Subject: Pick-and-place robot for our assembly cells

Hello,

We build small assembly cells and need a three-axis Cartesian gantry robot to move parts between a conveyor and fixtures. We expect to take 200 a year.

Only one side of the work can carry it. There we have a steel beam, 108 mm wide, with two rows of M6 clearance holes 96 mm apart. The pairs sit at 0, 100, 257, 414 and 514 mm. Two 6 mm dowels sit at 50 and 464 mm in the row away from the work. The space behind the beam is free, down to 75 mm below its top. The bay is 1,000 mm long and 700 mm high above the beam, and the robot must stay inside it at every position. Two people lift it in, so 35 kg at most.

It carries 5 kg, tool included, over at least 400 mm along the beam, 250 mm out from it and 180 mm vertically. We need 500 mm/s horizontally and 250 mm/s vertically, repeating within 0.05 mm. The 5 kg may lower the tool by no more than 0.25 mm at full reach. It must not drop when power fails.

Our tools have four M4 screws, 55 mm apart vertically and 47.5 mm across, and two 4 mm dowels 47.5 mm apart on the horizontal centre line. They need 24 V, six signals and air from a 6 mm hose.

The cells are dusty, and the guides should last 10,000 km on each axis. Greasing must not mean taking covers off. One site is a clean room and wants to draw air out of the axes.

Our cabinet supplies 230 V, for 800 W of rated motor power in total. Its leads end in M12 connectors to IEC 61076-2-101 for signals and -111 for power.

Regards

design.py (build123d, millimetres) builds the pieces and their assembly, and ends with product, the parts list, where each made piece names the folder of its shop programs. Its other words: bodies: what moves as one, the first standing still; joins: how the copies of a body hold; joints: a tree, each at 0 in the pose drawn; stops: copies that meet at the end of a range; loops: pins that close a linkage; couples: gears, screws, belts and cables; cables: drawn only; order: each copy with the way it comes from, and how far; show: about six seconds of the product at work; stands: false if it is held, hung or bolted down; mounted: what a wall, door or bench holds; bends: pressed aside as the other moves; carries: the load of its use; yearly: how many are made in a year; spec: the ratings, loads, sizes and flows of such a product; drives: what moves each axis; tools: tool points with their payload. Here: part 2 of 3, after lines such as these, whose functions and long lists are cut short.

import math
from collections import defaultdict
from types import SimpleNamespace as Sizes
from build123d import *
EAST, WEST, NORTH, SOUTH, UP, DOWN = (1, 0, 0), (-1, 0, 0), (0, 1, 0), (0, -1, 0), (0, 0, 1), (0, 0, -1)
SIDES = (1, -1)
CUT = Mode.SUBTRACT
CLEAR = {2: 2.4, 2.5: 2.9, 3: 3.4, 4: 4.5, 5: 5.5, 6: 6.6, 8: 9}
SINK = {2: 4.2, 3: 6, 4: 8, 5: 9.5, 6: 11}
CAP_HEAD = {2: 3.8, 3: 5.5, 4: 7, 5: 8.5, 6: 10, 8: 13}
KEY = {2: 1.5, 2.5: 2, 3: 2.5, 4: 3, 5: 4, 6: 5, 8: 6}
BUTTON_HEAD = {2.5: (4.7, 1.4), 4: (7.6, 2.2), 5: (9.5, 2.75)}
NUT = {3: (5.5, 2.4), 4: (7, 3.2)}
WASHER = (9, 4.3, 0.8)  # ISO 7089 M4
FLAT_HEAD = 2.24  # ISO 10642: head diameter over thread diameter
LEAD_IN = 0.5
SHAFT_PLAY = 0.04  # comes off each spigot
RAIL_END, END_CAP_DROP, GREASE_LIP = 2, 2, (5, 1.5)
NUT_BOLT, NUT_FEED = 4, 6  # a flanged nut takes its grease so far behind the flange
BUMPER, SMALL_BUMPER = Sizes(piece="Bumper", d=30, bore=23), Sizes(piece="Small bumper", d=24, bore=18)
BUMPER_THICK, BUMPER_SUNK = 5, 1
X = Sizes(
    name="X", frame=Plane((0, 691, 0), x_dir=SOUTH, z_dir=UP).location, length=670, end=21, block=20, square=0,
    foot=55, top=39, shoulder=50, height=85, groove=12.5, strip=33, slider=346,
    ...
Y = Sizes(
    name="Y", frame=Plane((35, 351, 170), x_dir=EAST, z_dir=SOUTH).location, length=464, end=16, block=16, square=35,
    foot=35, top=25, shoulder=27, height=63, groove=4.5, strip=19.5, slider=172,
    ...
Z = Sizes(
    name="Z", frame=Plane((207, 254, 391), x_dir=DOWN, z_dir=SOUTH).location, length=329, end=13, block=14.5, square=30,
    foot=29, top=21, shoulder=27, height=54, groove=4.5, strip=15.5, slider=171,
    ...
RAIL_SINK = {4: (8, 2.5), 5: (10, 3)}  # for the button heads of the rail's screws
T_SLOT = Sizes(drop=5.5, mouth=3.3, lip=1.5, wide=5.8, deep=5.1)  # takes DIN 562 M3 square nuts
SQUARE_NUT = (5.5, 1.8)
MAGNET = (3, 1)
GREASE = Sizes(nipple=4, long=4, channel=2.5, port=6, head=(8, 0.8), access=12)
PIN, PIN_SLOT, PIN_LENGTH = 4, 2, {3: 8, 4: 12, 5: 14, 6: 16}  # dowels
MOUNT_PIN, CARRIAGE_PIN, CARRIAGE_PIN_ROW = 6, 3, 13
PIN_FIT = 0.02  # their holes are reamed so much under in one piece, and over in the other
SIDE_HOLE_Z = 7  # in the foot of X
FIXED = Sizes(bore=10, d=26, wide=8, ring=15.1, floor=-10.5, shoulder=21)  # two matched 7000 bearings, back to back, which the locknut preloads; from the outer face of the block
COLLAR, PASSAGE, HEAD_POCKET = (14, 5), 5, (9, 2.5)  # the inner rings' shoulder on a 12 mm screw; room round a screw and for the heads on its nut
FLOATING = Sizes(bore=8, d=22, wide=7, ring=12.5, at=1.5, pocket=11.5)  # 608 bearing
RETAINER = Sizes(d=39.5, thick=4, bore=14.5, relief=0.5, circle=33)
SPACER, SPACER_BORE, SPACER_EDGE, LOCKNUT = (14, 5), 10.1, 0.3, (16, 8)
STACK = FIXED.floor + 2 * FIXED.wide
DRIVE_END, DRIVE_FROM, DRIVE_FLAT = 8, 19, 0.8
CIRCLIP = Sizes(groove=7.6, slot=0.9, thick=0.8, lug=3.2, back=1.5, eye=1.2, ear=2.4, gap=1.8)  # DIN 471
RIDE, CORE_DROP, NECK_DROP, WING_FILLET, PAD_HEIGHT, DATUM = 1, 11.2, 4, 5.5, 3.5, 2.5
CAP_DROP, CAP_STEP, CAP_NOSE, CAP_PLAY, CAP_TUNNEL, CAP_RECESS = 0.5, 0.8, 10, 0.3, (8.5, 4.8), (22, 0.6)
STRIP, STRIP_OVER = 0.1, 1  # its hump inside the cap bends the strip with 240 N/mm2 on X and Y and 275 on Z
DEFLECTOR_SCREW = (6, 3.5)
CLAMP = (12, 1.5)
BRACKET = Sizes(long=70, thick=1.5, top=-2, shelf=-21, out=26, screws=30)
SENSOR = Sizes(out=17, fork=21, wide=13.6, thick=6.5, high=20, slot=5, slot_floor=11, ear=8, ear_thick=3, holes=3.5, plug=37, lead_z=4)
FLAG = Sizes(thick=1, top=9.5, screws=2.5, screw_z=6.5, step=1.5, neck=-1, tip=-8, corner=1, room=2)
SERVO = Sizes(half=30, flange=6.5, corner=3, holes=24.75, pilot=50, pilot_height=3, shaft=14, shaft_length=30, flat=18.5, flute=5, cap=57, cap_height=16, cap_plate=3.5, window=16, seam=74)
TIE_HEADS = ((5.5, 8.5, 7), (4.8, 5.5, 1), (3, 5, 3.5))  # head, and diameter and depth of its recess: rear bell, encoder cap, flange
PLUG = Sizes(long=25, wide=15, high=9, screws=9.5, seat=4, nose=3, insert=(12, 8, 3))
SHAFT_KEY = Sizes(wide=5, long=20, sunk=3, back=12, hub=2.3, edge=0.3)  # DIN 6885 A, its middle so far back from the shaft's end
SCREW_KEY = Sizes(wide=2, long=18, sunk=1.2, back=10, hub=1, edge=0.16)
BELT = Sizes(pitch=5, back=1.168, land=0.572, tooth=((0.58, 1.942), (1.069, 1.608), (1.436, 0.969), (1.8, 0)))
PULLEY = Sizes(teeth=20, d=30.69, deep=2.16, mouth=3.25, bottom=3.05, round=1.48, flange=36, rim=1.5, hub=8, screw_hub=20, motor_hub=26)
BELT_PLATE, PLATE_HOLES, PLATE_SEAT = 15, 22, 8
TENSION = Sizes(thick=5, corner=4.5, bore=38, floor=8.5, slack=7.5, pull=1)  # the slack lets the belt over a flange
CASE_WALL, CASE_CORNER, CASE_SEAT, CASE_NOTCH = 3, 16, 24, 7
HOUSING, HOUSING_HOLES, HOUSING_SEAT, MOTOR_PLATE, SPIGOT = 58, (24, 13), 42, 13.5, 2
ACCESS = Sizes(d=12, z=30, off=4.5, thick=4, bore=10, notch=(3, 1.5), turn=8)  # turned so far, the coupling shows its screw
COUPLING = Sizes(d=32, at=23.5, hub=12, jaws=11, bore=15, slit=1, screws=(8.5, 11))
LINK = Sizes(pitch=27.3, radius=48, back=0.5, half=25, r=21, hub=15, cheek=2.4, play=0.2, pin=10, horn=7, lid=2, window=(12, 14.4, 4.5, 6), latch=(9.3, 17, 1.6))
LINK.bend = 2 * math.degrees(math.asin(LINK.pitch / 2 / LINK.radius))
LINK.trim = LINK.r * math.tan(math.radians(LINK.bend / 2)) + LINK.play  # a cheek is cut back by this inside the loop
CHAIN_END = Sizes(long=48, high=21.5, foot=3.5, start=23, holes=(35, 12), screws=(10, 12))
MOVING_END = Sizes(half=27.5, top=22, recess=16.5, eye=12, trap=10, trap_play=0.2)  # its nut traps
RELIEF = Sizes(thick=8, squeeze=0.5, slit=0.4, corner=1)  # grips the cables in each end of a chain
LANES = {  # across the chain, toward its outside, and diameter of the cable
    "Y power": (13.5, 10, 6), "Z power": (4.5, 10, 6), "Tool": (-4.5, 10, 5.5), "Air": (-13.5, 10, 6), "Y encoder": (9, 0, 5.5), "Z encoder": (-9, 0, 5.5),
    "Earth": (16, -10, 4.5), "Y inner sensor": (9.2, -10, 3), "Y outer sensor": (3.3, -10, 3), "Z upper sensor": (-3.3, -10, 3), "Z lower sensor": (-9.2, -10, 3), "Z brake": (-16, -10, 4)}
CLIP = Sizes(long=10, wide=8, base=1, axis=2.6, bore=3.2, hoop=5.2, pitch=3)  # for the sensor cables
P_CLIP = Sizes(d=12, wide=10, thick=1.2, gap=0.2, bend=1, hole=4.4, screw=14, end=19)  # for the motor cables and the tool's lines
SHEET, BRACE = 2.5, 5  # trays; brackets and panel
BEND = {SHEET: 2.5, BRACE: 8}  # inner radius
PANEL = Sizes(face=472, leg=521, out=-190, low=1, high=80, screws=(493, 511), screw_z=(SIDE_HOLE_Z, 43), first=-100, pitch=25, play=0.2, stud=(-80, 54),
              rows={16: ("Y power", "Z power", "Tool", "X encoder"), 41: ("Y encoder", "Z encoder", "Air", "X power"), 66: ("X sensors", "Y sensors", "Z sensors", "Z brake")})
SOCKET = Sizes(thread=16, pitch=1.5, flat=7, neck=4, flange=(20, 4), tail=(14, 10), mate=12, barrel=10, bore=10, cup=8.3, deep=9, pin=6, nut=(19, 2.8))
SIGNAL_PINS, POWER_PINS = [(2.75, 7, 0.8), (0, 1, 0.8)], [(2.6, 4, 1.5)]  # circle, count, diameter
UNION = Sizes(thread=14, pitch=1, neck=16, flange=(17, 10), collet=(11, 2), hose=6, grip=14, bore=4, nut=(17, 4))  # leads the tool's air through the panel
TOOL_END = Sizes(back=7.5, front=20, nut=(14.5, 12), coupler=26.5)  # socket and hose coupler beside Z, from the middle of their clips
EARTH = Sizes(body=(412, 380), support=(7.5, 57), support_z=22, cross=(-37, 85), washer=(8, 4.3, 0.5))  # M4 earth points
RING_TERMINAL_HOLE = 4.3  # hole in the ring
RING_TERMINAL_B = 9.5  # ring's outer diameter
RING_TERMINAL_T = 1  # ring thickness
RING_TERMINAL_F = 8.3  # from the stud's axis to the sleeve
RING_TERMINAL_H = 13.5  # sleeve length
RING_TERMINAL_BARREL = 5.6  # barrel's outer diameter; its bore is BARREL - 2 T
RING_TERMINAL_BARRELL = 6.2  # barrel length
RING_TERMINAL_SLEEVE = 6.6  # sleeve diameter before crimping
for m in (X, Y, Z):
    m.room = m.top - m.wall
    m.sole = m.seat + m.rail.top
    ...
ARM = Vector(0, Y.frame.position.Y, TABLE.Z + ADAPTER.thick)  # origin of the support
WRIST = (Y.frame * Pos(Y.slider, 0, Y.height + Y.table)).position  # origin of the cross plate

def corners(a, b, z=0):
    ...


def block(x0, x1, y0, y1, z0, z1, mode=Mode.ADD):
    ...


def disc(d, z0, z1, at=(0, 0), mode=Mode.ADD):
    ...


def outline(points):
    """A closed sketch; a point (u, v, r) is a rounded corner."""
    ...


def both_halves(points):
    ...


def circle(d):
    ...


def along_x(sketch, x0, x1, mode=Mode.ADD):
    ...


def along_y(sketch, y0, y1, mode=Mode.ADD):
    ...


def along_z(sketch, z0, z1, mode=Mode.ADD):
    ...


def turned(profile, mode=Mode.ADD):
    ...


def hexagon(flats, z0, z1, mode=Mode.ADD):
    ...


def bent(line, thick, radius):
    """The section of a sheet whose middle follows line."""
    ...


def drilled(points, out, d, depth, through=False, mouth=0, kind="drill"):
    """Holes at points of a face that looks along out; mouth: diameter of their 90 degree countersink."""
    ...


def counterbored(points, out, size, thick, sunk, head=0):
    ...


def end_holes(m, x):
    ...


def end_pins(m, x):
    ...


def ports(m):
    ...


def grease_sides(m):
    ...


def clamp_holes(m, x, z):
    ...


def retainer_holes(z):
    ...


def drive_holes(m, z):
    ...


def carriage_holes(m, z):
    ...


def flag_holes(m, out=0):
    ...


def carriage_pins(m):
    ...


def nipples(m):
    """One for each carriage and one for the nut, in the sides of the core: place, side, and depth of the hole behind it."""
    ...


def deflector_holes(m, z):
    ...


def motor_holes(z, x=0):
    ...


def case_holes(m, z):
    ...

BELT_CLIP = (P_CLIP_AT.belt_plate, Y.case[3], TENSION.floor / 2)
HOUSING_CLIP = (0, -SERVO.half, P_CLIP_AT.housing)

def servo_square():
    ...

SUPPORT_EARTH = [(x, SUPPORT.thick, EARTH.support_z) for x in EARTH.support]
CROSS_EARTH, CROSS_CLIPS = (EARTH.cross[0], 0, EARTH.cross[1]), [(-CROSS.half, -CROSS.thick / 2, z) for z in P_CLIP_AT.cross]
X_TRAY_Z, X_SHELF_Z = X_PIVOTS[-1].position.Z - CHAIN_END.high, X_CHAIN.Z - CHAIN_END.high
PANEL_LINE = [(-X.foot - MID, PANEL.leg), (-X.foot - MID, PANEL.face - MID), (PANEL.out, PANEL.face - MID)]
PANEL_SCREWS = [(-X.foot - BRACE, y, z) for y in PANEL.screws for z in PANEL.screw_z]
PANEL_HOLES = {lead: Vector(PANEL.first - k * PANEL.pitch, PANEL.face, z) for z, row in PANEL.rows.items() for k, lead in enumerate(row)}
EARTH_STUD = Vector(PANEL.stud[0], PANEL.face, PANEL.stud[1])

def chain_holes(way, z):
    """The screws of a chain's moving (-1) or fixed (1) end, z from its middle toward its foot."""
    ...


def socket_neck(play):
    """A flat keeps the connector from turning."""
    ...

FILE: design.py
def make_connector_panel():
    with BuildPart() as panel:
        along_z(bent(PANEL_LINE, BRACE, BEND[BRACE]), PANEL.low, PANEL.high)
        drilled(PANEL_SCREWS, WEST, CLEAR[4], BRACE, True)
        drilled([EARTH_STUD], NORTH, CLEAR[4], BRACE, True)
        for lead, at in PANEL_HOLES.items():
            hole = circle(UNION.thread + PANEL.play) if lead == "Air" else socket_neck(PANEL.play)
            along_y(Pos(at.X, at.Z) * hole, PANEL.face - BRACE, PANEL.face, CUT)
    return panel.part


def make_strain_relief():
    """Each cable goes in through a slit; pressed into the end of the chain, the rubber closes on it."""
    wide, high = cheek_faces()[0] + RELIEF.squeeze, CHAIN_END.high - CHAIN_END.foot + RELIEF.squeeze
    with BuildPart() as relief:
        with BuildSketch():
            RectangleRounded(2 * wide, 2 * high, RELIEF.corner)
            for across, up, d in LANES.values():
                with Locations(Pos(across, up) * Rot(0, 0, math.degrees(math.atan2(up, 0 if up else across)))):
                    Circle(d / 2, mode=CUT)
                    Rectangle(wide, RELIEF.slit, align=(Align.MIN, Align.CENTER), mode=CUT)
        extrude(amount=RELIEF.thick)
    return relief.part


# Bought: guides, screws and bearings

def rail_section(rail, play):
    w, n, h = rail.width / 2 + play, rail.waist / 2 + play, rail.height
    return outline(both_halves([(w, -play), (w, h * 0.45), (n, h * 0.58), (n, h * 0.68), (w, h * 0.8), (w, h * 0.95 + play), (w - h * 0.05, h + play)]))


def make_rail(m):
    with BuildPart() as rail:
        along_x(rail_section(m.rail, 0), RAIL_END, m.length - RAIL_END)
        drilled([(x, 0, 0) for x in m.rail_holes], DOWN, m.rail.screw, m.rail.thread)
    return rail.part


def make_carriage(m):
    """Its datum side, with the grease lips, looks along -y."""
    rail, (lip, hole) = m.rail, GREASE_LIP
    with BuildPart() as carriage:
        block(-rail.steel / 2, rail.steel / 2, -rail.wide / 2, rail.wide / 2, rail.gap, rail.top)
        chamfer(carriage.edges().filter_by(Axis.X).group_by(Axis.Z)[-1], 0.3)
        block(-rail.long / 2, rail.long / 2, 0.5 - rail.wide / 2, rail.wide / 2 - 0.5, rail.gap, rail.top - END_CAP_DROP)
        for s in SIDES:
            disc(lip, rail.top - END_CAP_DROP, rail.top, (s * rail.lips[0], -rail.lips[1]))
            disc(hole, rail.height, rail.top, (s * rail.lips[0], -rail.lips[1]), CUT)
        along_x(rail_section(rail, 0.15), -rail.long, rail.long, CUT)
        drilled(corners(rail.holes[0] / 2, rail.holes[1] / 2, rail.top), UP, rail.bolt, rail.deep)
        if not m.datum:
            drilled([(0, CARRIAGE_PIN_ROW, rail.top)], UP, CARRIAGE_PIN + PIN_FIT, rail.deep)
    return carriage.part


def idle_seat(m):
    return -m.block - m.length - FLOATING.at


def keyway(key, r, end):
    with BuildSketch(Plane.YZ.offset(r - key.sunk)) as slot:
        with Locations((0, end - key.back)):
            SlotOverall(key.long, key.wide, rotation=90)
    extrude(slot.sketch, amount=key.sunk, mode=CUT)


def make_ball_screw(m):
    r, journal, tip, idle = m.nut.screw / 2, FIXED.bore / 2, DRIVE_END / 2, FLOATING.bore / 2
    seat = idle_seat(m)
    groove, end, shoulder = seat - FLOATING.wide, seat - FLOATING.wide - 1.7, min(r - LEAD_IN, FLOATING.ring / 2 - 0.25)
    with BuildPart() as screw:
        turned([(0, m.shaft_end), (tip - LEAD_IN, m.shaft_end), (tip, m.shaft_end - LEAD_IN), (tip, DRIVE_FROM), (journal - LEAD_IN, DRIVE_FROM), (journal, DRIVE_FROM - LEAD_IN),
                (journal, FIXED.floor), (r - LEAD_IN, FIXED.floor), (r, FIXED.floor - LEAD_IN), (r, seat + r - shoulder), (shoulder, seat), (idle, seat),
                (idle, groove), (CIRCLIP.groove / 2, groove), (CIRCLIP.groove / 2, groove - CIRCLIP.slot), (idle, groove - CIRCLIP.slot), (idle, end + 0.3), (idle - 0.3, end), (0, end)])
        if m.nut.screw < COLLAR[0]:  # a 7000 bearing wants a shoulder of 12.5 at least
            disc(COLLAR[0], FIXED.floor - COLLAR[1], FIXED.floor)
        if m.centres:  # the pulley's key, and a flat for its second set screw
            keyway(SCREW_KEY, tip, m.shaft_end)
            block(-tip, tip, tip - DRIVE_FLAT, tip, m.shaft_end - PULLEY.hub, m.shaft_end, CUT)
    return screw.part


def make_ball_nut(nut):
    """Its origin lies on the face that bears on the slider."""
    r = (nut.d - SHAFT_PLAY / 2 if nut.flange else nut.nose) / 2
    with BuildPart() as body:
        turned([(0, 0), (r, 0), (r, 0.8 - nut.long), (r - 0.8, -nut.long), (0, -nut.long)])
        if nut.flange:
            wide, high, rim = nut.flange
            along_z(circle(rim) & outline(both_halves([(wide / 2, -high / 2), (wide / 2, high / 2)])), 0, nut.out)
            drilled(corners(*nut.holes, nut.out), UP, CLEAR[NUT_BOLT], nut.out, True)
            if nut.sunk:
                drilled(corners(*nut.holes, nut.out), UP, SINK[NUT_BOLT], nut.sunk)
            drilled([(r, 0, -NUT_FEED)], EAST, GREASE.channel, 2 * r, True)
        else:
            disc(nut.d, 0, nut.out)
            drilled([(nut.d / 2, 0, nut.out / 2)], EAST, 3.2, 3)  # for a pin spanner
        disc(nut.screw + 0.4, -nut.long, nut.out, mode=CUT)
        disc(nut.screw + 5, nut.out - 1, nut.out, mode=CUT)  # seat of the wiper
    return body.part


def make_inner_ring(bearing):
    with BuildPart() as ring:
        disc(bearing.ring, 0, bearing.wide)
        disc(bearing.bore, 0, bearing.wide, mode=CUT)
    return ring.part


def make_outer_ring(bearing):
    with BuildPart() as ring:
        disc(bearing.d, 0, bearing.wide)
        chamfer(ring.edges().filter_by(GeomType.CIRCLE), 0.3)
        disc(bearing.ring + 0.5, 0, bearing.wide, mode=CUT)
    return ring.part


def make_locknut():
    with BuildPart() as nut:
        hexagon(LOCKNUT[0], 0, LOCKNUT[1])
        disc(FIXED.bore, 0, LOCKNUT[1], mode=CUT)
        drilled([(0, LOCKNUT[0] / 2, LOCKNUT[1] / 2)], NORTH, 3, LOCKNUT[0] / 2)
    return nut.part


def make_circlip():
    c = CIRCLIP
    inner, across = c.groove / 2, (c.gap + c.ear) / 2
    with BuildPart() as ring:
        with BuildSketch():
            with Locations((0, 0.2 * c.back)):
                Circle(inner + 0.8 * c.back)
            with Locations((-across, -0.6 * inner), (across, -0.6 * inner)):
                Rectangle(c.ear, inner + c.lug, align=(Align.CENTER, Align.MAX))
            Circle(inner + c.lug, mode=Mode.INTERSECT)
            Circle(inner, mode=CUT)
            Rectangle(c.gap, inner + 2 * c.lug, align=(Align.CENTER, Align.MAX), mode=CUT)
            with Locations(*[(s * across, -math.sqrt((inner + c.lug - c.eye) ** 2 - across**2)) for s in SIDES]):
                Circle(c.eye / 2, mode=CUT)
        extrude(amount=c.thick)
    return ring.part


def make_bumper(size):
    with BuildPart() as bumper:
        disc(size.d, 0, BUMPER_THICK)
        disc(size.bore, 0, BUMPER_THICK, mode=CUT)
    return bumper.part


def make_grease_nipple():
    r, long = GREASE.nipple / 2, GREASE.long
    with BuildPart() as nipple:
        turned([(0, -1), (0.6, -1), (r - 0.4, 0), (r, 0), (r, 0.4 - long), (r - 0.3, -long), (0, -long)])
    return nipple.part


def make_grease_plug():
    r, (head, high) = GREASE.port / 2 + 0.1, GREASE.head
    with BuildPart() as plug:
        turned([(0, high), (head / 2, high), (head / 2, 0), (r, 0), (r, 0.6 - GREASE.long), (r - 0.5, -GREASE.long), (0, -GREASE.long)])
    return plug.part


def make_magnet_strip(m):
    with BuildPart() as strip:
        block(0, m.length, -MAGNET[0] / 2, MAGNET[0] / 2, 0, MAGNET[1])
    return strip.part


# Bought: motors and what they drive. A servo's origin lies on its mounting face; the shaft points along z, the sockets along x.

def sockets(m):
    """Power, encoder and brake socket: z out of the motor, x the way the cable leaves."""
    def socket(y, z, leaves):
        return Plane((SERVO.half, y, z), x_dir=leaves, z_dir=EAST).location

    places = {"power": socket(-1.5, -70, NORTH) if m.brake else socket(-10, -66, DOWN if m is X else UP), "encoder": socket(7.5, -m.motor - SERVO.cap_height / 2, NORTH if m.brake else SOUTH)}
    return places | ({"brake": socket(0, -101.5, NORTH)} if m.brake else {})


def plug_insert(play):
    long, wide = PLUG.insert[0] / 2 + play, PLUG.insert[1] / 2 + play
    return outline([(-long, -wide), (long, -wide), (long, wide - 3), (long - 3, wide), (-long, wide)])  # keyed by one corner


def tie_bolts(m):
    return [Vector(p).rotate(Axis.Z, 90 * k) for k in range(4) for p in ((27, 16, 10.5 - m.motor), (17.5, 27, 1 - m.motor), (17.5, 28.2, 3.5 - SERVO.flange))]


def make_servo(m):
    s, back = SERVO, -m.motor
    edge = s.holes - s.flute
    quarter = [(s.half, s.flat), (s.half - 1.2, edge), (edge, edge, s.flute), (edge, s.half - 1.2), (s.flat, s.half)]
    section = [(*tuple(Vector(p[:2]).rotate(Axis.Z, 90 * k))[:2], *p[2:]) for k in range(4) for p in quarter]
    with BuildPart() as socket:
        along_z(plug_insert(0.1), -PLUG.insert[2] - 0.2, 0)
        for x in SIDES:
            disc(2, -5, 0, (x * PLUG.screws, 0))
    with BuildPart() as servo:
        along_z(servo_square(), -s.flange, 0)
        r = (s.pilot - SHAFT_PLAY / 2) / 2
        turned([(0, 0), (r, 0), (r, s.pilot_height - LEAD_IN), (r - LEAD_IN, s.pilot_height), (0, s.pilot_height)])
        along_z(outline(section), back, -s.flange)
        for z in [back + s.cap_plate] + [-s.seam] * m.brake:  # seams of the encoder cap's plate and of the brake housing
            along_z(outline(section) - offset(outline(section), -0.4, kind=Kind.INTERSECTION, mode=Mode.PRIVATE), z - 0.25, z + 0.25, CUT)
        turned([(0, back), (s.cap / 2, back), (s.cap / 2, back - s.cap_height, 0.8), (0, back - s.cap_height)])  # encoder cap
        block(0, s.half, 7.5 - PLUG.long / 2, 7.5 + PLUG.long / 2, back, back - s.cap_height)
        block(-s.window / 2, s.window / 2, -s.window / 2, s.window / 2, back - s.cap_height, back - s.cap_height + 0.4, CUT)
        for p, (_, recess, deep) in zip(tie_bolts(m), TIE_HEADS * 4):
            disc(recess, p.Z - deep, p.Z, (p.X, p.Y), CUT)
        drilled(motor_holes(0), UP, CLEAR[5], s.flange, True)
        disc(s.shaft + 0.2, -20.5, s.pilot_height, mode=CUT)
        add([place * socket.part for place in sockets(m).values()], mode=CUT)
    return servo.part


def make_tie_bolts(m):
    with BuildPart() as heads:
        for p, (d, *_) in zip(tie_bolts(m), TIE_HEADS * 4):
            disc(d, p.Z - 3.5, p.Z, (p.X, p.Y))
            disc(d / 2, p.Z - 3.5, p.Z - 1.5, (p.X, p.Y), CUT)
    return heads.part


def make_servo_shaft(m):
    r = SERVO.shaft / 2
    with BuildPart() as shaft:
        turned([(0, -20), (r, -20), (r, SERVO.shaft_length - LEAD_IN), (r - LEAD_IN, SERVO.shaft_length), (0, SERVO.shaft_length)])
        if m.centres:
            keyway(SHAFT_KEY, r, SERVO.shaft_length)
    return shaft.part


def make_key(size):
    with BuildPart() as key:
        with BuildSketch():
            SlotOverall(size.long, size.wide)
        extrude(amount=size.wide)
        chamfer(key.faces().sort_by(Axis.Z)[0].edges() + key.faces().sort_by(Axis.Z)[-1].edges(), size.edge)
    return key.part


def make_motor_plug():
    p = PLUG
    with BuildPart() as plug:
        block(-p.long / 2, p.long / 2, -p.wide / 2, p.wide / 2, 0, p.high)
        chamfer(plug.faces().sort_by(Axis.Z)[-1].edges(), 0.6)
        along_z(plug_insert(0), -p.insert[2], 0)
        with Locations((p.long / 2 + p.nose / 2, 0, p.high / 2)):
            Cylinder(4, p.nose, rotation=(0, 90, 0))
        counterbored([(s * p.screws, 0, p.high) for s in SIDES], UP, 2, p.high, p.high - p.seat)
    return plug.part


def pulley_screws(m, motor):
    """Outer end, direction and length of each set screw."""
    if motor:
        return [((PULLEY.motor_hub / 2, 0, -PULLEY.hub / 2), EAST, 4)]
    z = m.shaft_end - DRIVE_FROM - PULLEY.hub / 2
    return [((DRIVE_END / 2 - SCREW_KEY.sunk + SCREW_KEY.wide + 4, 0, z), EAST, 4), ((0, DRIVE_END / 2 - DRIVE_FLAT + 6, z), NORTH, 6)]


def make_pulley(m, motor):
    """Its origin lies on the inner flange. The motor's has its hub inboard, the screw's outboard."""
    p, top = PULLEY, m.belt + 2 + 2 * PULLEY.rim
    groove = outline([(0.3, p.mouth / 2), (-p.deep, p.bottom / 2, p.round), (-p.deep, -p.bottom / 2, p.round), (0.3, -p.mouth / 2)])
    with BuildPart() as pulley:
        with BuildSketch(Plane.XY.offset(p.rim)):
            Circle(p.d / 2)
            with PolarLocations(p.d / 2, p.teeth, 180 / p.teeth):
                add(groove, mode=CUT)
        extrude(amount=top - 2 * p.rim)
        disc(p.flange, 0, p.rim)
        disc(p.flange, top - p.rim, top)
        disc(*((p.motor_hub, -p.hub, 0) if motor else (p.screw_hub, top, top + p.hub)))
        bore, key = (SERVO.shaft, SHAFT_KEY) if motor else (DRIVE_END, SCREW_KEY)
        disc(bore, -p.hub, top + p.hub, mode=CUT)
        block(0, bore / 2 + key.hub, -key.wide / 2, key.wide / 2, -p.hub, top + p.hub, CUT)
        for at, out, length in pulley_screws(m, motor):
            drilled([Vector(at) + Vector(out) * 2], out, 4, length + 4)
    return pulley.part


def make_belt(m):
    r, c = PULLEY.teeth * BELT.pitch / (2 * math.pi), m.centres

    def point(s, h):  # s along the pitch line, h outside it
        side, s = (1, s) if s < c + math.pi * r else (-1, s - c - math.pi * r)
        turn = max(s - c, 0) / r
        return c / 2 + side * (min(s, c) - c / 2 + (r + h) * math.sin(turn)), side * (r + h) * math.cos(turn)

    half = [(u, -BELT.land - depth) for u, depth in BELT.tooth]
    tooth = [(-u, h) for u, h in reversed(half)] + half
    with BuildPart() as belt:
        with BuildSketch():
            with Locations((c / 2, 0)):
                SlotCenterToCenter(c, 2 * (r + BELT.back))
            Polygon(*[point((k + 0.5) * BELT.pitch + u, h) for k in range(belt_teeth(m)) for u, h in tooth][::-1], align=None, mode=CUT)
        extrude(amount=m.belt)
    return belt.part


def belt_teeth(m):
    return 2 * m.centres // BELT.pitch + PULLEY.teeth


def jaws(start, play):
    """Two of the coupling's four jaws, as sectors."""
    with BuildSketch() as sketch:
        for turn in (start, start + 180):
            Polygon((0, 0), *[tuple(Vector(COUPLING.d, 0).rotate(Axis.Z, turn + s * (22.5 + play)))[:2] for s in (-1, 1)], align=None)
        Circle(COUPLING.d / 2 + play, mode=Mode.INTERSECT)
        Circle(COUPLING.bore / 2 + 2.5 - play, mode=CUT)
    return sketch.sketch


def make_coupling_hub(motor):
    """Its origin lies on its outer end; a screw along x draws the slit shut."""
    c, off = COUPLING, -COUPLING.screws[motor]
    with BuildPart() as hub:
        disc(c.d, 0, c.hub)
        along_z(jaws(45, 0), c.hub, c.hub + c.jaws - 1)
        disc(SERVO.shaft if motor else DRIVE_END, 0, c.hub, mode=CUT)
        block(-c.slit / 2, c.slit / 2, -c.d, 0, 0, c.hub, CUT)
        counterbored([(-c.d / 2, off, c.hub / 2)], WEST, 3, c.d / 2, c.d / 2 - 4)
        drilled([(0, off, c.hub / 2)], WEST, 3, c.d / 2)
    return hub.part


def make_coupling_spider():
    c = COUPLING
    with BuildPart() as spider:
        disc(c.d - 0.4, 0, c.jaws)
        disc(c.bore, 0, c.jaws, mode=CUT)
        for start in (45, 135):
            along_z(jaws(start, 0.1), 0, c.jaws, CUT)
    return spider.part


def make_access_plug():
    with BuildPart() as plug:
        r = ACCESS.d / 2 + 0.1
        turned([(0, 0), (r, 0), (r, 1 - ACCESS.thick), (r - 0.6, -ACCESS.thick), (0, -ACCESS.thick)])
        disc(3, -0.8, 0, mode=CUT)
        disc(ACCESS.notch[0], -ACCESS.notch[1], 0, (r, 0), CUT)  # for a screwdriver
    return plug.part


# Bought: sensors, chains and connectors

def make_sensor():
    """Its origin lies under the fork; the ear points along x."""
    s, half = SENSOR, SENSOR.wide / 2
    with BuildPart() as sensor:
        block(-s.thick / 2, s.thick / 2, -half, half, 0, s.high)
        block(-s.thick, s.thick, -s.slot / 2, s.slot / 2, s.slot_floor, s.high, CUT)
        chamfer(sensor.edges().filter_by(Axis.Y).group_by(Axis.Z)[-1], 0.6)
        along_z(outline([(0, -half), (s.ear + 3.5, -half, 3), (s.ear + 3.5, half, 3), (0, half)]), 0, s.ear_thick)
        block(-12, 0, -half, half, 0, 8)
        drilled([(s.ear, k * s.holes, s.ear_thick) for k in SIDES], UP, 3.2, s.ear_thick, True)
    return sensor.part


def make_sensor_plug():
    with BuildPart() as plug:
        block(-12, 4 - SENSOR.plug, -3.5, 3.5, SENSOR.lead_z - 2.5, SENSOR.lead_z + 2.5)
        with Locations((2 - SENSOR.plug, 0, SENSOR.lead_z)):
            Cylinder(2.25, 4, rotation=(0, 90, 0))
    return plug.part


def cheek(way, r):
    """A link's side plate: round at the origin, hollow one pitch along way for its neighbour."""
    k, long = LINK, LINK.pitch
    with BuildSketch() as plate:
        add(outline([(way * k.play, k.r), (way * k.play, 0), (way * k.trim, -k.r), (way * (long - k.horn), -k.r), (way * (long - k.horn), k.r)]))
        Circle(r - 0.1)
        with Locations((way * long, 0)):
            Circle(r + k.play, mode=CUT)
    return plate.sketch


def cheek_faces():
    """Inner and outer face of the inner cheek, and inner face of the outer one."""
    return LINK.half - 2 * LINK.cheek - LINK.play, LINK.half - LINK.cheek - LINK.play, LINK.half - LINK.cheek


def stop_bar(x0, x1, ends):
    """The inside of the loop. Its ends are bevelled, and butt on the next bar at the chain's bend radius."""
    k, half, slope = LINK, cheek_faces()[0] - LINK.play, math.tan(math.radians(LINK.bend / 2))
    along_y(outline([(x + way * slope * r, -r) for x, way, radii in zip((x0, x1), ends, ((k.r - k.lid, k.r), (k.r, k.r - k.lid))) for r in radii]), -half, half)


def make_chain_link():
    """Its pins lie at the origin, its eyes one pitch along x; the lid is the outside of the loop."""
    k, (room, inner, outer) = LINK, cheek_faces()
    under, gap = k.r - k.lid, k.r * math.tan(math.radians(k.back / 2))  # the lids butt when the chain is straight
    with BuildSketch() as tongue:  # closes the gap between two lids in the bend
        Circle(under - 0.4)
        Circle(under - 2.2, mode=CUT)
        Polygon((0, 0), (k.r * 0.7, k.r), (-k.r * 0.25, k.r), align=None, mode=Mode.INTERSECT)
    with BuildPart() as link:
        for s in SIDES:
            along_y(cheek(1, k.hub), s * room, s * inner)
            along_y(Pos(k.pitch, 0) * cheek(-1, k.r), s * outer, s * k.half)
            along_y(circle(k.pin), s * inner, s * (outer + 1.2))
            along_y(Pos(k.pitch, 0) * circle(k.pin + 0.3), s * outer, s * (outer + 1.4), CUT)
            block(9.3, k.pitch - 9.3, -k.half, k.half, s * under, s * k.r)
        block(gap, k.pitch - gap, k.play - room, room - k.play, under, k.r)
        block(k.play, k.pitch - 9.3, -room, room, under, k.r)
        stop_bar(0, k.pitch, (1, -1))
        along_y(Pos(k.pitch, 0) * tongue.sketch, k.play - room, room - k.play)
        block(k.pitch - 4, k.pitch - 1, k.play - room, room - k.play, under - 1.5, under)
        x, y, long, wide = k.window
        for s in SIDES:
            block(x - long / 2, x + long / 2, s * y - wide / 2, s * y + wide / 2, under, k.r, CUT)
            block(*k.latch[:2], s * (outer + 0.8), s * k.half, under - k.latch[2], under, CUT)  # where a screwdriver lifts the lid
            along_y(Pos(k.pitch, 0) * circle(k.pin), s * (k.half - 0.2), s * k.half, CUT)
    return link.part


def chain_end_base(way, half, walls):
    """What both ends of a chain have: the foot, the walls beside it, and the bar that the first link butts on."""
    k, e, room = LINK, CHAIN_END, cheek_faces()[0]
    for s in SIDES:
        block(way * walls, way * e.long, s * room, s * half, -e.high, e.high)
    block(way * e.start, way * e.long, -half, half, way * (e.high - e.foot), way * e.high)
    stop_bar(0, way * e.start, (way, 0))
    block(way * k.latch[0], way * e.start, -k.half, k.half, -k.r, k.lid - k.r)


def make_chain_fixed_end():
    """Its pins take the eyes of the last link. It is screwed down from inside"""
    k, e, (room, inner, outer) = LINK, CHAIN_END, cheek_faces()
    with BuildPart() as end:
        chain_end_base(1, k.half, e.start)
        for s in SIDES:
            along_y(circle(2 * k.hub - 0.2), s * room, s * inner)
            block(9, e.long, s * room, s * inner, -e.high, e.high)
            along_y(circle(k.pin), s * inner, s * (outer + 1.2))
        block(e.long - RELIEF.thick, e.long, -k.half, k.half, e.foot - e.high, -e.high)  # closes the mouth
        drilled(chain_holes(1, e.high - e.foot), DOWN, CLEAR[4], e.foot, True, FLAT_HEAD * 4)
    return end.part


def make_chain_moving_end():
    """Two round cheeks with eyes. Its roof lies flush with them, and leaves an open recess behind the first lid."""
    k, e, m, outer = LINK, CHAIN_END, MOVING_END, cheek_faces()[2]
    floor, (flats, nut) = e.foot - e.high, NUT[4]
    with BuildSketch() as side:
        Circle(k.r - 0.1)
        add(outline([(0, k.r - 0.1), (-m.recess, m.top), (-e.long, m.top), (-e.long, -e.high), (-k.trim - k.play, -e.high), (0, 0)]))
    with BuildPart() as end:
        chain_end_base(-1, m.half, m.recess)
        block(-m.recess, -e.long, -m.half, m.half, -floor, m.top)
        for s in SIDES:
            along_y(side.sketch, s * outer, s * m.half)
            along_y(circle(k.pin + 0.3), s * outer, s * m.half, CUT)
            along_y(circle(m.eye), s * k.half, s * m.half, CUT)
        for x, y, _ in chain_holes(-1, 0):  # traps for the nuts of its screws, which come from below
            disc(m.trap, floor, floor + nut, (x, y))
            with BuildSketch(Plane.XY.offset(floor)), Locations((x, y)):
                RegularPolygon((flats + m.trap_play) / 2, 6, major_radius=False)
            extrude(amount=nut, mode=CUT)
        drilled(chain_holes(-1, e.high), DOWN, CLEAR[4], e.foot, True)
    return end.part


def contact_spots(pins):
    return [(tuple(Vector(r, 0).rotate(Axis.Z, 360 * k / count))[:2], d) for r, count, d in pins for k in range(count)]


def make_cable_clip(count):
    """The cables run along x."""
    c, more = CLIP, (count - 1) * CLIP.pitch / 2
    with BuildPart() as clip:
        block(-c.long / 2, c.long / 2, -c.wide / 2 - more, c.wide / 2 + more, 0, c.base)
        along_x(outline(both_halves([(c.hoop / 2 + more, 0), (c.hoop / 2 + more, c.axis + c.hoop / 2, 2.4)])), -c.long / 4, c.long / 4)
        for y in {-more, more}:
            along_x(Pos(y, c.axis) * circle(c.bore), -c.long, c.long, CUT)
    return clip.part


def make_p_clip():
    """Its origin lies under the screw; the loop lies along x, and the cables run along y."""
    c = P_CLIP
    r, bend, upper = (c.d + c.thick) / 2, c.bend + c.thick / 2, 1.5 * c.thick + c.gap
    fall = math.asin((r + c.thick / 2 - upper - bend) / (r + bend))
    knee, end, turn = c.screw - (r + bend) * math.cos(fall), c.screw - c.end, math.degrees(fall)
    with BuildPart() as clip:
        with BuildLine(Plane.XZ) as band:
            Line((end, c.thick / 2), (c.screw, c.thick / 2))
            CenterArc((c.screw, r + c.thick / 2), r, -90, 270 + turn)
            CenterArc((knee, upper + bend), bend, turn, -90 - turn)
            Line((knee, upper), (end, upper))
        with BuildSketch(Plane((end, 0, c.thick / 2), x_dir=NORTH, z_dir=EAST)):
            Rectangle(c.wide, c.thick)
        sweep(path=band.line)
        disc(c.hole, 0, upper + c.thick, mode=CUT)
        fillet(clip.edges().filter_by(Axis.Z).group_by(Axis.X)[0], 0.4 * c.wide)
    return clip.part


def make_toothed_washer():
    outer, bore, thick = EARTH.washer
    with BuildPart() as washer:
        with BuildSketch():
            Circle(outer / 2)
            Circle(bore / 2, mode=CUT)
            with PolarLocations(outer / 2, 11):
                Rectangle(2, 0.4, mode=CUT)
        extrude(amount=thick)
    return washer.part

def make_ring_terminal_terminal():
    with BuildPart() as terminal:
        with BuildSketch():
            Circle(RING_TERMINAL_B / 2)
            with Locations((RING_TERMINAL_F / 2 - 0.1, 0)):
                Rectangle(RING_TERMINAL_F - 0.2, 0.85 * RING_TERMINAL_BARREL)  # the neck, which runs into the barrel
            Circle(RING_TERMINAL_HOLE / 2, mode=Mode.SUBTRACT)
        extrude(amount=RING_TERMINAL_T)
        with BuildSketch(Plane.YZ.offset(RING_TERMINAL_F - 0.8)):
            with Locations((0, RING_TERMINAL_BARREL / 2)):
                Circle(RING_TERMINAL_BARREL / 2)
                Circle(RING_TERMINAL_BARREL / 2 - RING_TERMINAL_T, mode=Mode.SUBTRACT)
        extrude(amount=RING_TERMINAL_BARRELL)
    return terminal.part


def make_ring_terminal_sleeve():
    with BuildPart() as sleeve:
        with BuildSketch(Plane.YZ.offset(RING_TERMINAL_F)):
            with Locations((0, RING_TERMINAL_BARREL / 2)):
                Circle(RING_TERMINAL_SLEEVE / 2)
                Circle(RING_TERMINAL_BARREL / 2 + 0.03, mode=Mode.SUBTRACT)
        extrude(amount=RING_TERMINAL_H)
        fillet(sleeve.edges().filter_by(GeomType.CIRCLE).group_by(Axis.X)[-1].sort_by(SortBy.RADIUS)[-1], 0.2)
    return sleeve.part


def make_socket_shell():
    """Its origin lies on the front of the panel. The barrel has the M12x1 thread for the coupling nut of the cabinet's lead."""
    s, tip = SOCKET, SOCKET.neck + SOCKET.barrel
    with BuildPart() as shell:
        disc(s.mate, s.neck, tip)
        chamfer(shell.faces().sort_by(Axis.Z)[-1].edges(), 0.4)
        along_z(socket_neck(0), -BRACE, s.neck)
        disc(s.flange[0], -BRACE - s.flange[1], -BRACE)
        disc(s.bore, -BRACE - s.flange[1], tip, mode=CUT)
    return shell.part


def make_socket_insert(pins):
    s, tip, back = SOCKET, SOCKET.neck + SOCKET.barrel, -BRACE - SOCKET.flange[1]
    with BuildPart() as insert:
        disc(s.tail[0], back - s.tail[1], back)
        disc(s.bore, back, tip)
        disc(s.cup, tip - s.deep, tip, mode=CUT)
        block(-0.45, 0.45, s.cup / 2 - 0.8, s.cup / 2 + 0.2, tip - s.deep, tip - 1)  # key
        for at, d in contact_spots(pins):
            disc(d, tip - s.deep, tip - s.deep + s.pin, at)
    return insert.part


def make_panel_nut(size):
    with BuildPart() as nut:
        hexagon(size.nut[0], 0, size.nut[1])
        disc(size.thread, 0, size.nut[1], mode=CUT)
    return nut.part


def hose_ends(z0, z1):
    """The collets and bores of a push-in fitting."""
    u = UNION
    for z, way in ((z0, -1), (z1, 1)):
        disc(u.collet[0], z, z + way * u.collet[1])
        disc(u.hose, z + way * u.collet[1], z + way * (u.collet[1] - u.grip), mode=CUT)
    disc(u.bore, z0, z1, mode=CUT)


def make_air_union():
    """Its origin lies on the front of the panel."""
    u = UNION
    with BuildPart() as union:
        disc(u.thread, -BRACE, u.neck)
        hexagon(u.flange[0], -BRACE - u.flange[1], -BRACE)
        hose_ends(-BRACE - u.flange[1], u.neck)
    return union.part


def make_air_coupler():
    back, front = UNION.collet[1] - TOOL_END.back, TOOL_END.coupler - UNION.collet[1]
    with BuildPart() as coupler:
        disc(P_CLIP.d, back, front)
        hose_ends(back, front)
    return coupler.part


def make_tool_socket():
    t, (nut, long) = TOOL_END, TOOL_END.nut
    with BuildPart() as socket:
        disc(P_CLIP.d, -t.back, t.front)
        disc(nut, t.front, t.front + long)
        disc(SOCKET.mate, t.front + long - SOCKET.deep, t.front + long, mode=CUT)
        disc(SOCKET.cup - 0.2, t.front, t.front + long - 1)
        for at, d in contact_spots(SIGNAL_PINS):
            disc(d, t.front + long - 1 - SOCKET.pin, t.front + long, at, CUT)
    return socket.part


# Bought: fasteners

def shank(d, length):
    return [(0, -length), (0.38 * d, -length), (d / 2, 0.12 * d - length)]


def make_cap_screw(d, length):
    r = CAP_HEAD[d] / 2
    with BuildPart() as screw:
        turned(shank(d, length) + [(d / 2, 0), (r, 0), (r, 0.9 * d), (r - 0.08 * d, d), (0, d)])
        hexagon(KEY[d], 0.45 * d, d, CUT)
    return screw.part


def make_button_screw(d, length):
    r, h = BUTTON_HEAD[d][0] / 2, BUTTON_HEAD[d][1]
    with BuildPart() as screw:
        with BuildSketch(Plane.XZ):
            with BuildLine():
                Polyline((0.4 * r, h), (0, h), *shank(d, length), (d / 2, 0), (r, 0), (r, 0.15 * h))
                ThreePointArc((r, 0.15 * h), (0.76 * r, 0.66 * h), (0.4 * r, h))
            make_face()
        revolve(axis=Axis.Z)
        hexagon(0.62 * d, 0.4 * h, h, CUT)
    return screw.part


def make_countersunk_screw(d, length):
    r = FLAT_HEAD * d / 2
    with BuildPart() as screw:
        turned(shank(d, length) + [(d / 2, d / 2 - r), (r, 0), (0, 0)])
        hexagon(d / 2 + 0.5, -0.44 * d, 0, CUT)
    return screw.part


def make_set_screw(d, length):
    with BuildPart() as screw:
        turned(shank(d, length) + [(d / 2, 0), (0, 0)])
        hexagon(d / 2, -0.39 * length, 0, CUT)
    return screw.part


def make_dowel(d, length):
    with BuildPart() as pin:
        disc(d, 0, length)
        chamfer(pin.edges().filter_by(GeomType.CIRCLE), 0.1 * d)
    return pin.part


def make_nut(d):
    flats, thick = NUT[d]
    with BuildPart() as nut:
        hexagon(flats, 0, thick)
        disc(d, 0, thick, mode=CUT)
    return nut.part


def make_washer():
    with BuildPart() as washer:
        disc(WASHER[0], 0, WASHER[2])
        disc(WASHER[1], 0, WASHER[2], mode=CUT)
    return washer.part


def make_square_nut():
    half, thick = SQUARE_NUT[0] / 2, SQUARE_NUT[1]
    with BuildPart() as nut:
        block(-half, half, -half, half, -thick, 0)
        disc(3, -thick, 0, mode=CUT)
    return nut.part


# Assembly: each copy is given its place and its body in the order in which it is fitted.

PLACES, BODIES, JOINS = defaultdict(list), {"base": []}, []
STANDARD = {"Cap screw": "ISO4762", "Button screw": "ISO7380", "Countersunk screw": "ISO10642", "Set screw": "ISO4026"}
LOCKED = {  # what turns, shakes, ends in a plain nut or has a short grip
    ("Set screw", 3, 3), ("Set screw", 4, 4), ("Set screw", 4, 6), ("Cap screw", 3, 6), ("Cap screw", 3, 8), ("Cap screw", 3, 10), ("Cap screw", 3, 12), ("Cap screw", 3, 20),
    ("Cap screw", 4, 10), ("Cap screw", 4, 12), ("Button screw", 2.5, 5), ("Button screw", 4, 8), ("Button screw", 4, 10), ("Button screw", 4, 12), ("Button screw", 5, 8), ("Button screw", 5, 12),
    ("Countersunk screw", 3, 4), ("Countersunk screw", 4, 10)}
FASTENERS = {}
AXES = ((X, "base", "X carriage"), (Y, "X carriage", "Y carriage"), (Z, "Y carriage", "Z carriage"))
WORLD = Location()
LIFT = Vector(0, 0, CHAIN_END.screws[0] - CHAIN_END.foot - X_TRAY_Z)  # X lies on its user's beam, and the lower run of its chain hangs beside that


def put(piece, body, *places):
    names = [f"{piece}-{len(PLACES[piece]) + k + 1}" for k in range(len(places))]
    PLACES[piece] += [Pos(LIFT) * place for place in places]
    BODIES.setdefault(body, []).extend(names)
    return names


def copies(piece, part):
    return [place * part for place in PLACES[piece]]


def numbers(vector):
    return [round(v, 4) + 0 for v in vector]


def spot(point):
    return numbers(point + LIFT)


def toward(frame, way):
    return (frame * Pos(way)).position - frame.position


def step(names, frame, way, travel):
    return {"put": names, "from": numbers(toward(frame, way)), "travel": travel}


def group(name, steps, frame, way, travel):
    return [{"group": name, "steps": steps}, step(["@" + name], frame, way, travel)]


def screws(kind, d, length, body, frame, points, out, sunk=0, travel=10):
    piece = f"{kind} M{d}x{length}" + " with thread lock" * ((kind, d, length) in LOCKED)
    FASTENERS[piece] = {"bought": f"{STANDARD[kind]} M{d}x{length}", "finish": "zinc steel"}
    places = [frame * Plane(Vector(p) - Vector(out) * sunk, z_dir=out).location for p in points]
    return step(put(piece, body, *places), frame, out, length + sunk + travel)


def nuts(d, body, frame, points, out):
    FASTENERS[f"Nut M{d}"] = {"bought": f"ISO4032 M{d}", "finish": "zinc steel"}
    return step(put(f"Nut M{d}", body, *[frame * Plane(p, x_dir=EAST, z_dir=out).location for p in points]), frame, out, 20)


def washers(piece, body, frame, points, out):
    return step(put(piece, body, *[frame * Plane(p, z_dir=out).location for p in points]), frame, out, 20)


def pressed(piece, host, body, frame, at, out):
    name = put(piece, body, frame * Plane(at, z_dir=out).location)
    JOINS.append([*name, f"{host}-1", "press"])
    return step(name, frame, out, 10)


def dowels(d, host, body, frame, points, out):
    """Driven into their host; what they locate slips over them."""
    length = PIN_LENGTH[d]
    piece = f"Dowel {d}x{length}"
    FASTENERS[piece] = {"bought": f"ISO2338 {d}x{length}"}
    pins = put(piece, body, *[frame * Plane(Vector(p) - Vector(out) * length / 2, z_dir=out).location for p in points])
    JOINS.extend([pin, f"{host}-1", "press"] for pin in pins)
    return step(pins, frame, out, length)


def bearing(name, fixed, turning, place):
    return put(f"{name} outer ring", fixed, place) + put(f"{name} inner ring", turning, place)


def bracket_places(m):
    return [m.frame * Pos(x, m.sensor_side * m.top, m.height) * Rot(0, 0, 90 - 90 * m.sensor_side) for x, _ in m.brackets]


def sensor_places(m):
    return [m.frame * Pos(x + way * SENSOR.fork, m.sensor_side * (m.top + SENSOR.out), m.height + BRACKET.shelf) * Rot(0, 0, 90 - 90 * way) for x, way in m.brackets]


def servo_place(m):
    return m.frame * m.drive * (Pos(m.centres, 0, 0) * Rot(0, 0, 90 * (m is Y)) if m.centres else Pos(0, 0, HOUSING + MOTOR_PLATE) * Rot(180, 0, 0))


def fit_mechanism(m, fixed, moving):
    """Slider, guide and screw go into the body as one cartridge; then the blocks and bearings close both ends."""
    n, f, spin = m.name, m.frame, f"{m.name} screw"
    slider, drive, idle = f * Pos(m.slider, 0, 0), f * m.drive, f * Pos(m.length, 0, 0)
    nut = drive * Pos(0, 0, -m.block - m.slider - m.core[0])
    cartridge = [{"put": put(f"{n} slider", moving, slider)}, *[pressed("Grease nipple", f"{n} slider", moving, slider, at, out) for at, out, _ in nipples(m)]]
    if not m.datum:
        cartridge.append(dowels(CARRIAGE_PIN, f"{n} slider", moving, slider, carriage_pins(m), DOWN))
    for y in m.rails:
        guide = put(f"{n} rail", fixed, f * Pos(0, y, m.seat)) + put(f"{n} carriage", moving, *[slider * Pos(x, y, m.seat) * Rot(0, 0, 180 * (y < 0)) for x in m.carriages])
        cartridge.append(step(guide, f, DOWN, 30))
    cartridge += [screws("Cap screw", m.rail.bolt, m.sole_screw, moving, slider, carriage_holes(m, m.sole + m.sole_thick), UP, travel=m.height),
                  step(put(f"{n} ball screw", spin, drive) + put(f"{n} ball nut", moving, nut), f, WEST, m.length)]
    if m.nut.flange:
        cartridge.append(screws("Cap screw", NUT_BOLT, m.nut.bolt_length, moving, nut, corners(*m.nut.holes, m.nut.out), UP, m.nut.sunk))
    body = put(f"{n} body", fixed, f)
    magnets = put(f"{n} magnet strip", fixed, *[f * Pos(0, s * (m.slot + MAGNET[0] / 2 + 0.1), m.height - MAGNET[1]) for s in SIDES])
    slot_nuts = put("Square nut", fixed, *[b * Plane((-s * m.sensor_side * BRACKET.screws, -T_SLOT.lip, -T_SLOT.drop), x_dir=EAST, z_dir=NORTH).location for b in bracket_places(m) for s in SIDES])
    blocks = put(f"{n} bearing block", fixed, f) + put(f"{n} end block", fixed, idle)
    bumpers = put(m.bumper.piece, fixed, f * Plane((-BUMPER_SUNK, 0, m.axis), z_dir=EAST).location) + put(BUMPER.piece, fixed, idle * Plane((BUMPER_SUNK, 0, m.axis), z_dir=WEST).location)
    JOINS.extend([[a, body[0], "glue"] for a in magnets] + [[a, b, "glue"] for a, b in zip(bumpers, blocks)])
    m.bumpers, sunk = bumpers, m.end_screw + 1.5
    steps = [{"put": body}, step(magnets, f, UP, 10), *[step([a], f, EAST, m.length) for a in slot_nuts],
             *group(f"{n} cartridge", cartridge, f, WEST, m.length + 40),
             screws("Button screw", m.rail.screw, m.rail_screw, fixed, f, [(x, y, 0) for x in m.rail_holes for y in m.rails], DOWN, RAIL_SINK[m.rail.screw][1]),
             *group(f"{n} driven end", [{"put": blocks[:1]}, step(bumpers[:1], f, EAST, 20)], f, WEST, 90),
             screws("Cap screw", m.end_screw, m.end_screw_length, fixed, f, end_holes(m, -m.block), WEST, sunk)]
    steps += [step(bearing("Fixed bearing", fixed, spin, drive * Pos(0, 0, FIXED.floor + k * FIXED.wide)), drive, UP, 70) for k in (0, 1)]
    steps += [step(put("Bearing retainer", fixed, drive * Pos(0, 0, STACK)), drive, UP, 50),
              screws("Cap screw", 3, 10, fixed, drive, retainer_holes(STACK + RETAINER.thick), UP),
              step(put("Spacer", spin, drive * Pos(0, 0, STACK)), drive, UP, 50),
              step(put("Locknut", spin, drive * Pos(0, 0, STACK + SPACER[1])), drive, UP, 50),
              screws("Set screw", 3, 3, spin, drive, [(0, LOCKNUT[0] / 2, STACK + SPACER[1] + LOCKNUT[1] / 2)], NORTH),
              step(bearing("Floating bearing", fixed, spin, drive * Pos(0, 0, idle_seat(m) - FLOATING.wide)), f, EAST, 20),
              {"put": put("Circlip", spin, drive * Pos(0, 0, idle_seat(m) - FLOATING.wide - CIRCLIP.thick - 0.05)), "in_place": "opened"},
              dowels(PIN, f"{n} body", fixed, f, end_pins(m, m.length), EAST),
              *group(f"{n} idle end", [{"put": blocks[1:]}, step(bumpers[1:], f, WEST, 20)], f, EAST, 40),
              screws("Cap screw", m.end_screw, m.end_screw_length, fixed, idle, end_holes(m, m.end), EAST, sunk),
              screws("Countersunk screw", m.port, m.port_length, fixed, f, ports(m), NORTH),
              *[pressed("Grease plug", f"{n} body", fixed, f, (m.grease[0], s * m.top, m.grease[1]), (0, s, 0)) for s in grease_sides(m)]]
    return steps


def fit_seal(m, fixed, moving):
    n, f, h = m.name, m.frame, m.height
    slider, side, ends = f * Pos(m.slider, 0, 0), (0, m.sensor_side, 0), (CLAMP[0] / 2, m.length - CLAMP[0] / 2)
    return [step(put(f"{n} deflector", moving, *[slider * Pos(m.bridge_at, 0, 0) * Rot(0, 0, a) * Pos(m.bridge, 0, h - NECK_DROP) for a in (0, 180)]), f, UP, 30),
            screws("Cap screw", 3, 8, moving, slider, deflector_holes(m, DEFLECTOR_SCREW[1]), UP, travel=20),
            step(put(f"{n} cover strip", fixed, f * Pos(0, 0, h)), f, UP, 30),
            step(put(f"{n} strip clamp", fixed, *[f * Pos(x, 0, h + STRIP) for x in ends]), f, UP, 20),
            screws("Button screw", 4, 8, fixed, f, [p for x in ends for p in clamp_holes(m, x, h + STRIP + CLAMP[1])], UP),
            step(put(f"{n} flag", moving, slider * Pos(m.flag_at, m.sensor_side * m.side[1], h)), f, side, 20),
            screws("Button screw", 2.5, 5, moving, slider, flag_holes(m, FLAG.thick), side),
            step(put(f"{n} slider cap", moving, slider), f, UP, 30),
            screws("Countersunk screw", 3, 8, moving, slider, corners(*m.cap_holes, h + m.table - CAP_DROP), UP)]


def fit_sensors(m, fixed):
    steps = []
    for bracket, sensor in zip(bracket_places(m), sensor_places(m)):
        switch = [{"put": put("Sensor bracket", fixed, bracket)},
                  step(put("Limit sensor", fixed, sensor) + put("Sensor plug", fixed, sensor), sensor, UP, 30),
                  screws("Cap screw", 3, 8, fixed, sensor, [(SENSOR.ear, s * SENSOR.holes, SENSOR.ear_thick) for s in SIDES], UP, travel=20),
                  nuts(3, fixed, sensor, [(SENSOR.ear, s * SENSOR.holes, -BRACKET.thick) for s in SIDES], DOWN)]
        steps += [*group(f"limit switch {len(PLACES['Limit sensor'])}", switch, bracket, NORTH, 40),
                  screws("Cap screw", 3, 6, fixed, bracket, [(s * BRACKET.screws, BRACKET.thick, -T_SLOT.drop) for s in SIDES], NORTH, travel=25)]
    return steps


def servo_steps(m, fixed, rotor):
    n, place = m.name, servo_place(m)
    steps = [{"put": put(f"{n} servo", fixed, place) + put(f"{n} servo shaft", rotor, place) + put(f"{n} servo bolts", fixed, place)}]
    for kind, socket in sockets(m).items():
        steps += [step(put(f"{kind.capitalize()} plug", fixed, place * socket), place, EAST, 15),
                  screws("Cap screw", 2, 8, fixed, place * socket, [(s * PLUG.screws, 0, PLUG.seat) for s in SIDES], UP)]
    return steps


def keyed(piece, body, frame, key, d, end):
    return step(put(piece, body, frame * Plane((d / 2 - key.sunk, 0, end - key.back), x_dir=UP, z_dir=EAST).location), frame, EAST, 10)


def fit_belt_drive(m, fixed):
    n, drive, spin, rotor, servo = m.name, m.frame * m.drive, f"{m.name} screw", f"{m.name} rotor", servo_place(m)
    wheel, driver = drive * Pos(0, 0, DRIVE_FROM), servo * Pos(0, 0, DRIVE_FROM)
    motor = servo_steps(m, fixed, rotor) + [
        keyed("Parallel key", rotor, servo, SHAFT_KEY, SERVO.shaft, SERVO.shaft_length),
        step(put(f"{n} motor pulley", rotor, driver), drive, UP, 30),
        *[screws("Set screw", 4, length, rotor, driver, [at], out) for at, out, length in pulley_screws(m, True)]]
    return [step(put(f"{n} belt plate", fixed, drive), drive, UP, 55),
            screws("Cap screw", 5, 16, fixed, drive, drive_holes(m, PLATE_SEAT), UP),
            keyed("Screw key", spin, drive, SCREW_KEY, DRIVE_END, m.shaft_end),
            step(put(f"{n} screw pulley", spin, wheel), drive, UP, 35),
            *[screws("Set screw", 4, length, spin, wheel, [at], out) for at, out, length in pulley_screws(m, False)],
            step(put("Tension plate", fixed, drive * Pos(m.centres, 0, TENSION.floor)), drive, UP, 20),
            *group(f"{n} motor", motor, drive, DOWN, 50),
            screws("Cap screw", 5, 20, fixed, drive, motor_holes(-SERVO.flange, m.centres), DOWN, travel=m.motor),
            {"put": put(f"{n} belt", fixed, wheel * Pos(0, 0, PULLEY.rim + 1)), "in_place": "wound"},  # an endless belt, laid on before the motor is pulled out and clamped
            step(put(f"{n} belt cover", fixed, drive * Pos(0, 0, BELT_PLATE)), drive, UP, 45),
            screws("Cap screw", 3, 30, fixed, drive, case_holes(m, BELT_PLATE + CASE_SEAT), UP, travel=20)]


def fit_coupling_drive(m, fixed):
    """The coupling is clamped to the motor first, and to the screw through the plugged hole."""
    drive, spin, c = m.frame * m.drive, f"{m.name} screw", COUPLING
    hubs = [drive * Rot(0, 0, -ACCESS.turn) * place for place in (Pos(0, 0, c.at), Pos(0, 0, c.at + 2 * c.hub + c.jaws) * Rot(180, 0, 0))]
    coupling = put("Screw hub", spin, hubs[0]) + put("Coupling spider", spin, hubs[0] * Pos(0, 0, c.hub)) + put("Motor hub", spin, hubs[1])
    clamps = [screws("Cap screw", 3, 12, spin, hub, [(-4, -off, c.hub / 2)], WEST, travel=12) for hub, off in zip(hubs, c.screws)]
    motor = servo_steps(m, fixed, spin) + [step(coupling, drive, DOWN, 30), *clamps]
    plug = put("Access plug", fixed, drive * Plane((-SERVO.half, -ACCESS.off, ACCESS.z), x_dir=DOWN, z_dir=WEST).location)
    JOINS.extend([["Screw hub-1", "Z ball screw-1", "clamp"], ["Motor hub-1", "Z servo shaft-1", "clamp"], [plug[0], "Coupling housing-1", "press"]])
    return [step(put("Coupling housing", fixed, drive), drive, UP, 45),
            screws("Cap screw", 4, 50, fixed, drive, drive_holes(m, HOUSING_SEAT), UP, travel=20),
            step(put("Motor plate", fixed, drive * Pos(0, 0, HOUSING)), drive, UP, 15),
            *group("Z motor", motor, drive, UP, 60),
            screws("Cap screw", 5, 30, fixed, servo_place(m), motor_holes(-SERVO.flange), DOWN, travel=m.motor),
            step(plug, drive, WEST, 10)]


def bonded(body, points, out, length):
    """Screws on toothed washers, which bite through the anodising of a sheet."""
    return [washers("Toothed washer", body, WORLD, points, out), screws("Button screw", 4, length, body, WORLD, points, out, -EARTH.washer[2])]


def fit_sheet(piece, body, points, out, length):
    return [step(put(piece, body, WORLD), WORLD, EAST if piece == "Y chain bracket" else out, 300 if piece == "Y chain bracket" else 70), *bonded(body, points, out, length)]


def fit_relief(n, end, body, way, place):
    relief = put("Strain relief", body, place * Rot(180 * (n == "Y"), 0, 0) * Plane.YZ.offset(way * (CHAIN_END.long - RELIEF.thick / 2) - RELIEF.thick / 2).location)
    JOINS.append([*relief, *end, "press"])
    return step(relief, place, (way, 0, 0), 15)


def fit_chain(n, places, fixed, moving):
    e, first, last = CHAIN_END, places[0], places[-1]
    low, high = put("Chain fixed end", fixed, last), put("Chain moving end", moving, first)
    trapped = nuts(4, moving, first, chain_holes(-1, e.high - e.foot), UP)["put"]
    way_in = [numbers(toward(first, move)) for move in ((0, 0, NUT[4][1] + 1), (-e.start, 0, 0))]
    steps = [step(low, WORLD, UP, 30),
             screws("Countersunk screw", 4, e.screws[0], fixed, last, chain_holes(1, e.high - e.foot), DOWN, travel=40),
             nuts(4, fixed, last, chain_holes(1, e.high + SHEET), UP), fit_relief(n, low, fixed, 1, last),
             step(high, WORLD, UP, 30), {"put": trapped, "path": way_in},
             screws("Button screw", 4, e.screws[1], moving, first, chain_holes(-1, e.high + BRACE), DOWN), fit_relief(n, high, moving, -1, first)]
    links = [put("Chain link", f"{n} link {k + 1}", place) for k, place in enumerate(places[:-1])]
    return steps + [{"put": link, "in_place": "opened"} for link in reversed(links)]  # the chain comes whole, and only its end links are snapped on


def seat(at, along, out):
    return Plane(at, x_dir=along, z_dir=out).location


# Clips of the sensor cables, and those of the motor cables and the tool's lines
X_CLIPS = [seat((s * X.foot_row, y, X.shoulder), NORTH, UP) for s in SIDES for y in (540, 675)]
Y_CLIPS = [seat((x, 335, ARM.Z), EAST, UP) for x in (300, 150)]
ARM_CLIP = seat((-10, 335, ARM.Z), EAST, UP)
Z_CLIPS = [seat((241, Z.frame.position.Y, z), UP, SOUTH) for z in (222, 285)]
Y_LEAD_CLIP, Z_LEAD_CLIP = Y.frame * Y.drive * seat(BELT_CLIP, EAST, NORTH), Z.frame * Z.drive * seat(HOUSING_CLIP, EAST, SOUTH)
TOOL_CLIPS = {piece: Pos(WRIST) * seat(at, UP, WEST) for piece, at in zip(("Air coupler", "Tool socket"), CROSS_CLIPS)}
LOOP = Vector(P_CLIP.screw, 0, P_CLIP.d / 2 + P_CLIP.thick)
EARTH_POINTS = {  # x: the way the wire leaves
    "stud": seat(EARTH_STUD - (0, BRACE, 0), DOWN, SOUTH),
    "X in": seat((-X.foot, EARTH.body[0], SIDE_HOLE_Z), NORTH, WEST), "X out": seat((-X.foot, EARTH.body[1], SIDE_HOLE_Z), SOUTH, WEST),
    "support in": Pos(ARM) * seat(SUPPORT_EARTH[0], WEST, NORTH), "support out": Pos(ARM) * seat(SUPPORT_EARTH[1], EAST, NORTH),
    "cross plate": Pos(WRIST) * seat(CROSS_EARTH, UP, NORTH)}


def fit_clips(piece, host, body, places):
    clips = put(piece, body, *places)
    JOINS.extend([clip, f"{host}-1", "glue"] for clip in clips)
    return step(clips, places[0], UP, 8)


def fit_p_clip(body, place, holds=None):
    clip, legs = put("P-clip", body, place), 2 * P_CLIP.thick + P_CLIP.gap
    steps = [step(clip, place, UP, 10)]
    if holds:
        fitting = put(holds, body, place * Plane(LOOP, z_dir=SOUTH).location)
        JOINS.append([*clip, *fitting, "clamp"])
        steps.append(step(fitting, place, SOUTH, 20))
    return steps + [washers("Washer M4", body, place, [(0, 0, legs)], UP), screws("Button screw", 4, 10, body, place, [(0, 0, legs + WASHER[2])], UP)]


def fit_earth(body, point, screw=("Button screw", 4, 8)):
    """A ring terminal on a toothed washer; the spot under it is masked from the anodising."""
    ring = EARTH_POINTS[point] * Pos(0, 0, EARTH.washer[2])
    return [washers("Toothed washer", body, EARTH_POINTS[point], [(0, 0, 0)], UP),
            step(put("Earth terminal", body, ring) + put("Earth terminal sleeve", body, ring), ring, UP, 10),
            screws(*screw, body, ring, [(0, 0, RING_TERMINAL_T)], UP)]


def fit_panel():
    steps = [{"put": put("Connector panel", "base", WORLD)}]
    for lead, at in PANEL_HOLES.items():
        place = seat(at, WEST, NORTH)
        if lead == "Air":
            parts, nut = put("Air union", "base", place), "Union nut"
        else:
            kind, nut = "Power" if lead.endswith("power") else "Signal", "Socket nut"
            parts = put(f"{kind} socket shell", "base", place) + put(f"{kind} socket insert", "base", place)
            JOINS.append([*parts, "press"])
        steps += [step(parts, WORLD, SOUTH, 30), step(put(nut, "base", place), WORLD, NORTH, 25)]
    stud, low = seat(EARTH_STUD, WEST, NORTH), EARTH.washer[2] + NUT[4][1]
    steps += [*fit_earth("base", "stud", ("Cap screw", 4, 20)),  # the cabinet's earth wire goes under the stud's second nut
              washers("Toothed washer", "base", stud, [(0, 0, 0)], UP), nuts(4, "base", stud, [(0, 0, EARTH.washer[2])], UP),
              washers("Washer M4", "base", stud, [(0, 0, low)], UP), nuts(4, "base", stud, [(0, 0, low + WASHER[2])], UP)]
    return [*group("panel", steps, WORLD, WEST, 40), *bonded("base", PANEL_SCREWS, WEST, 12)]
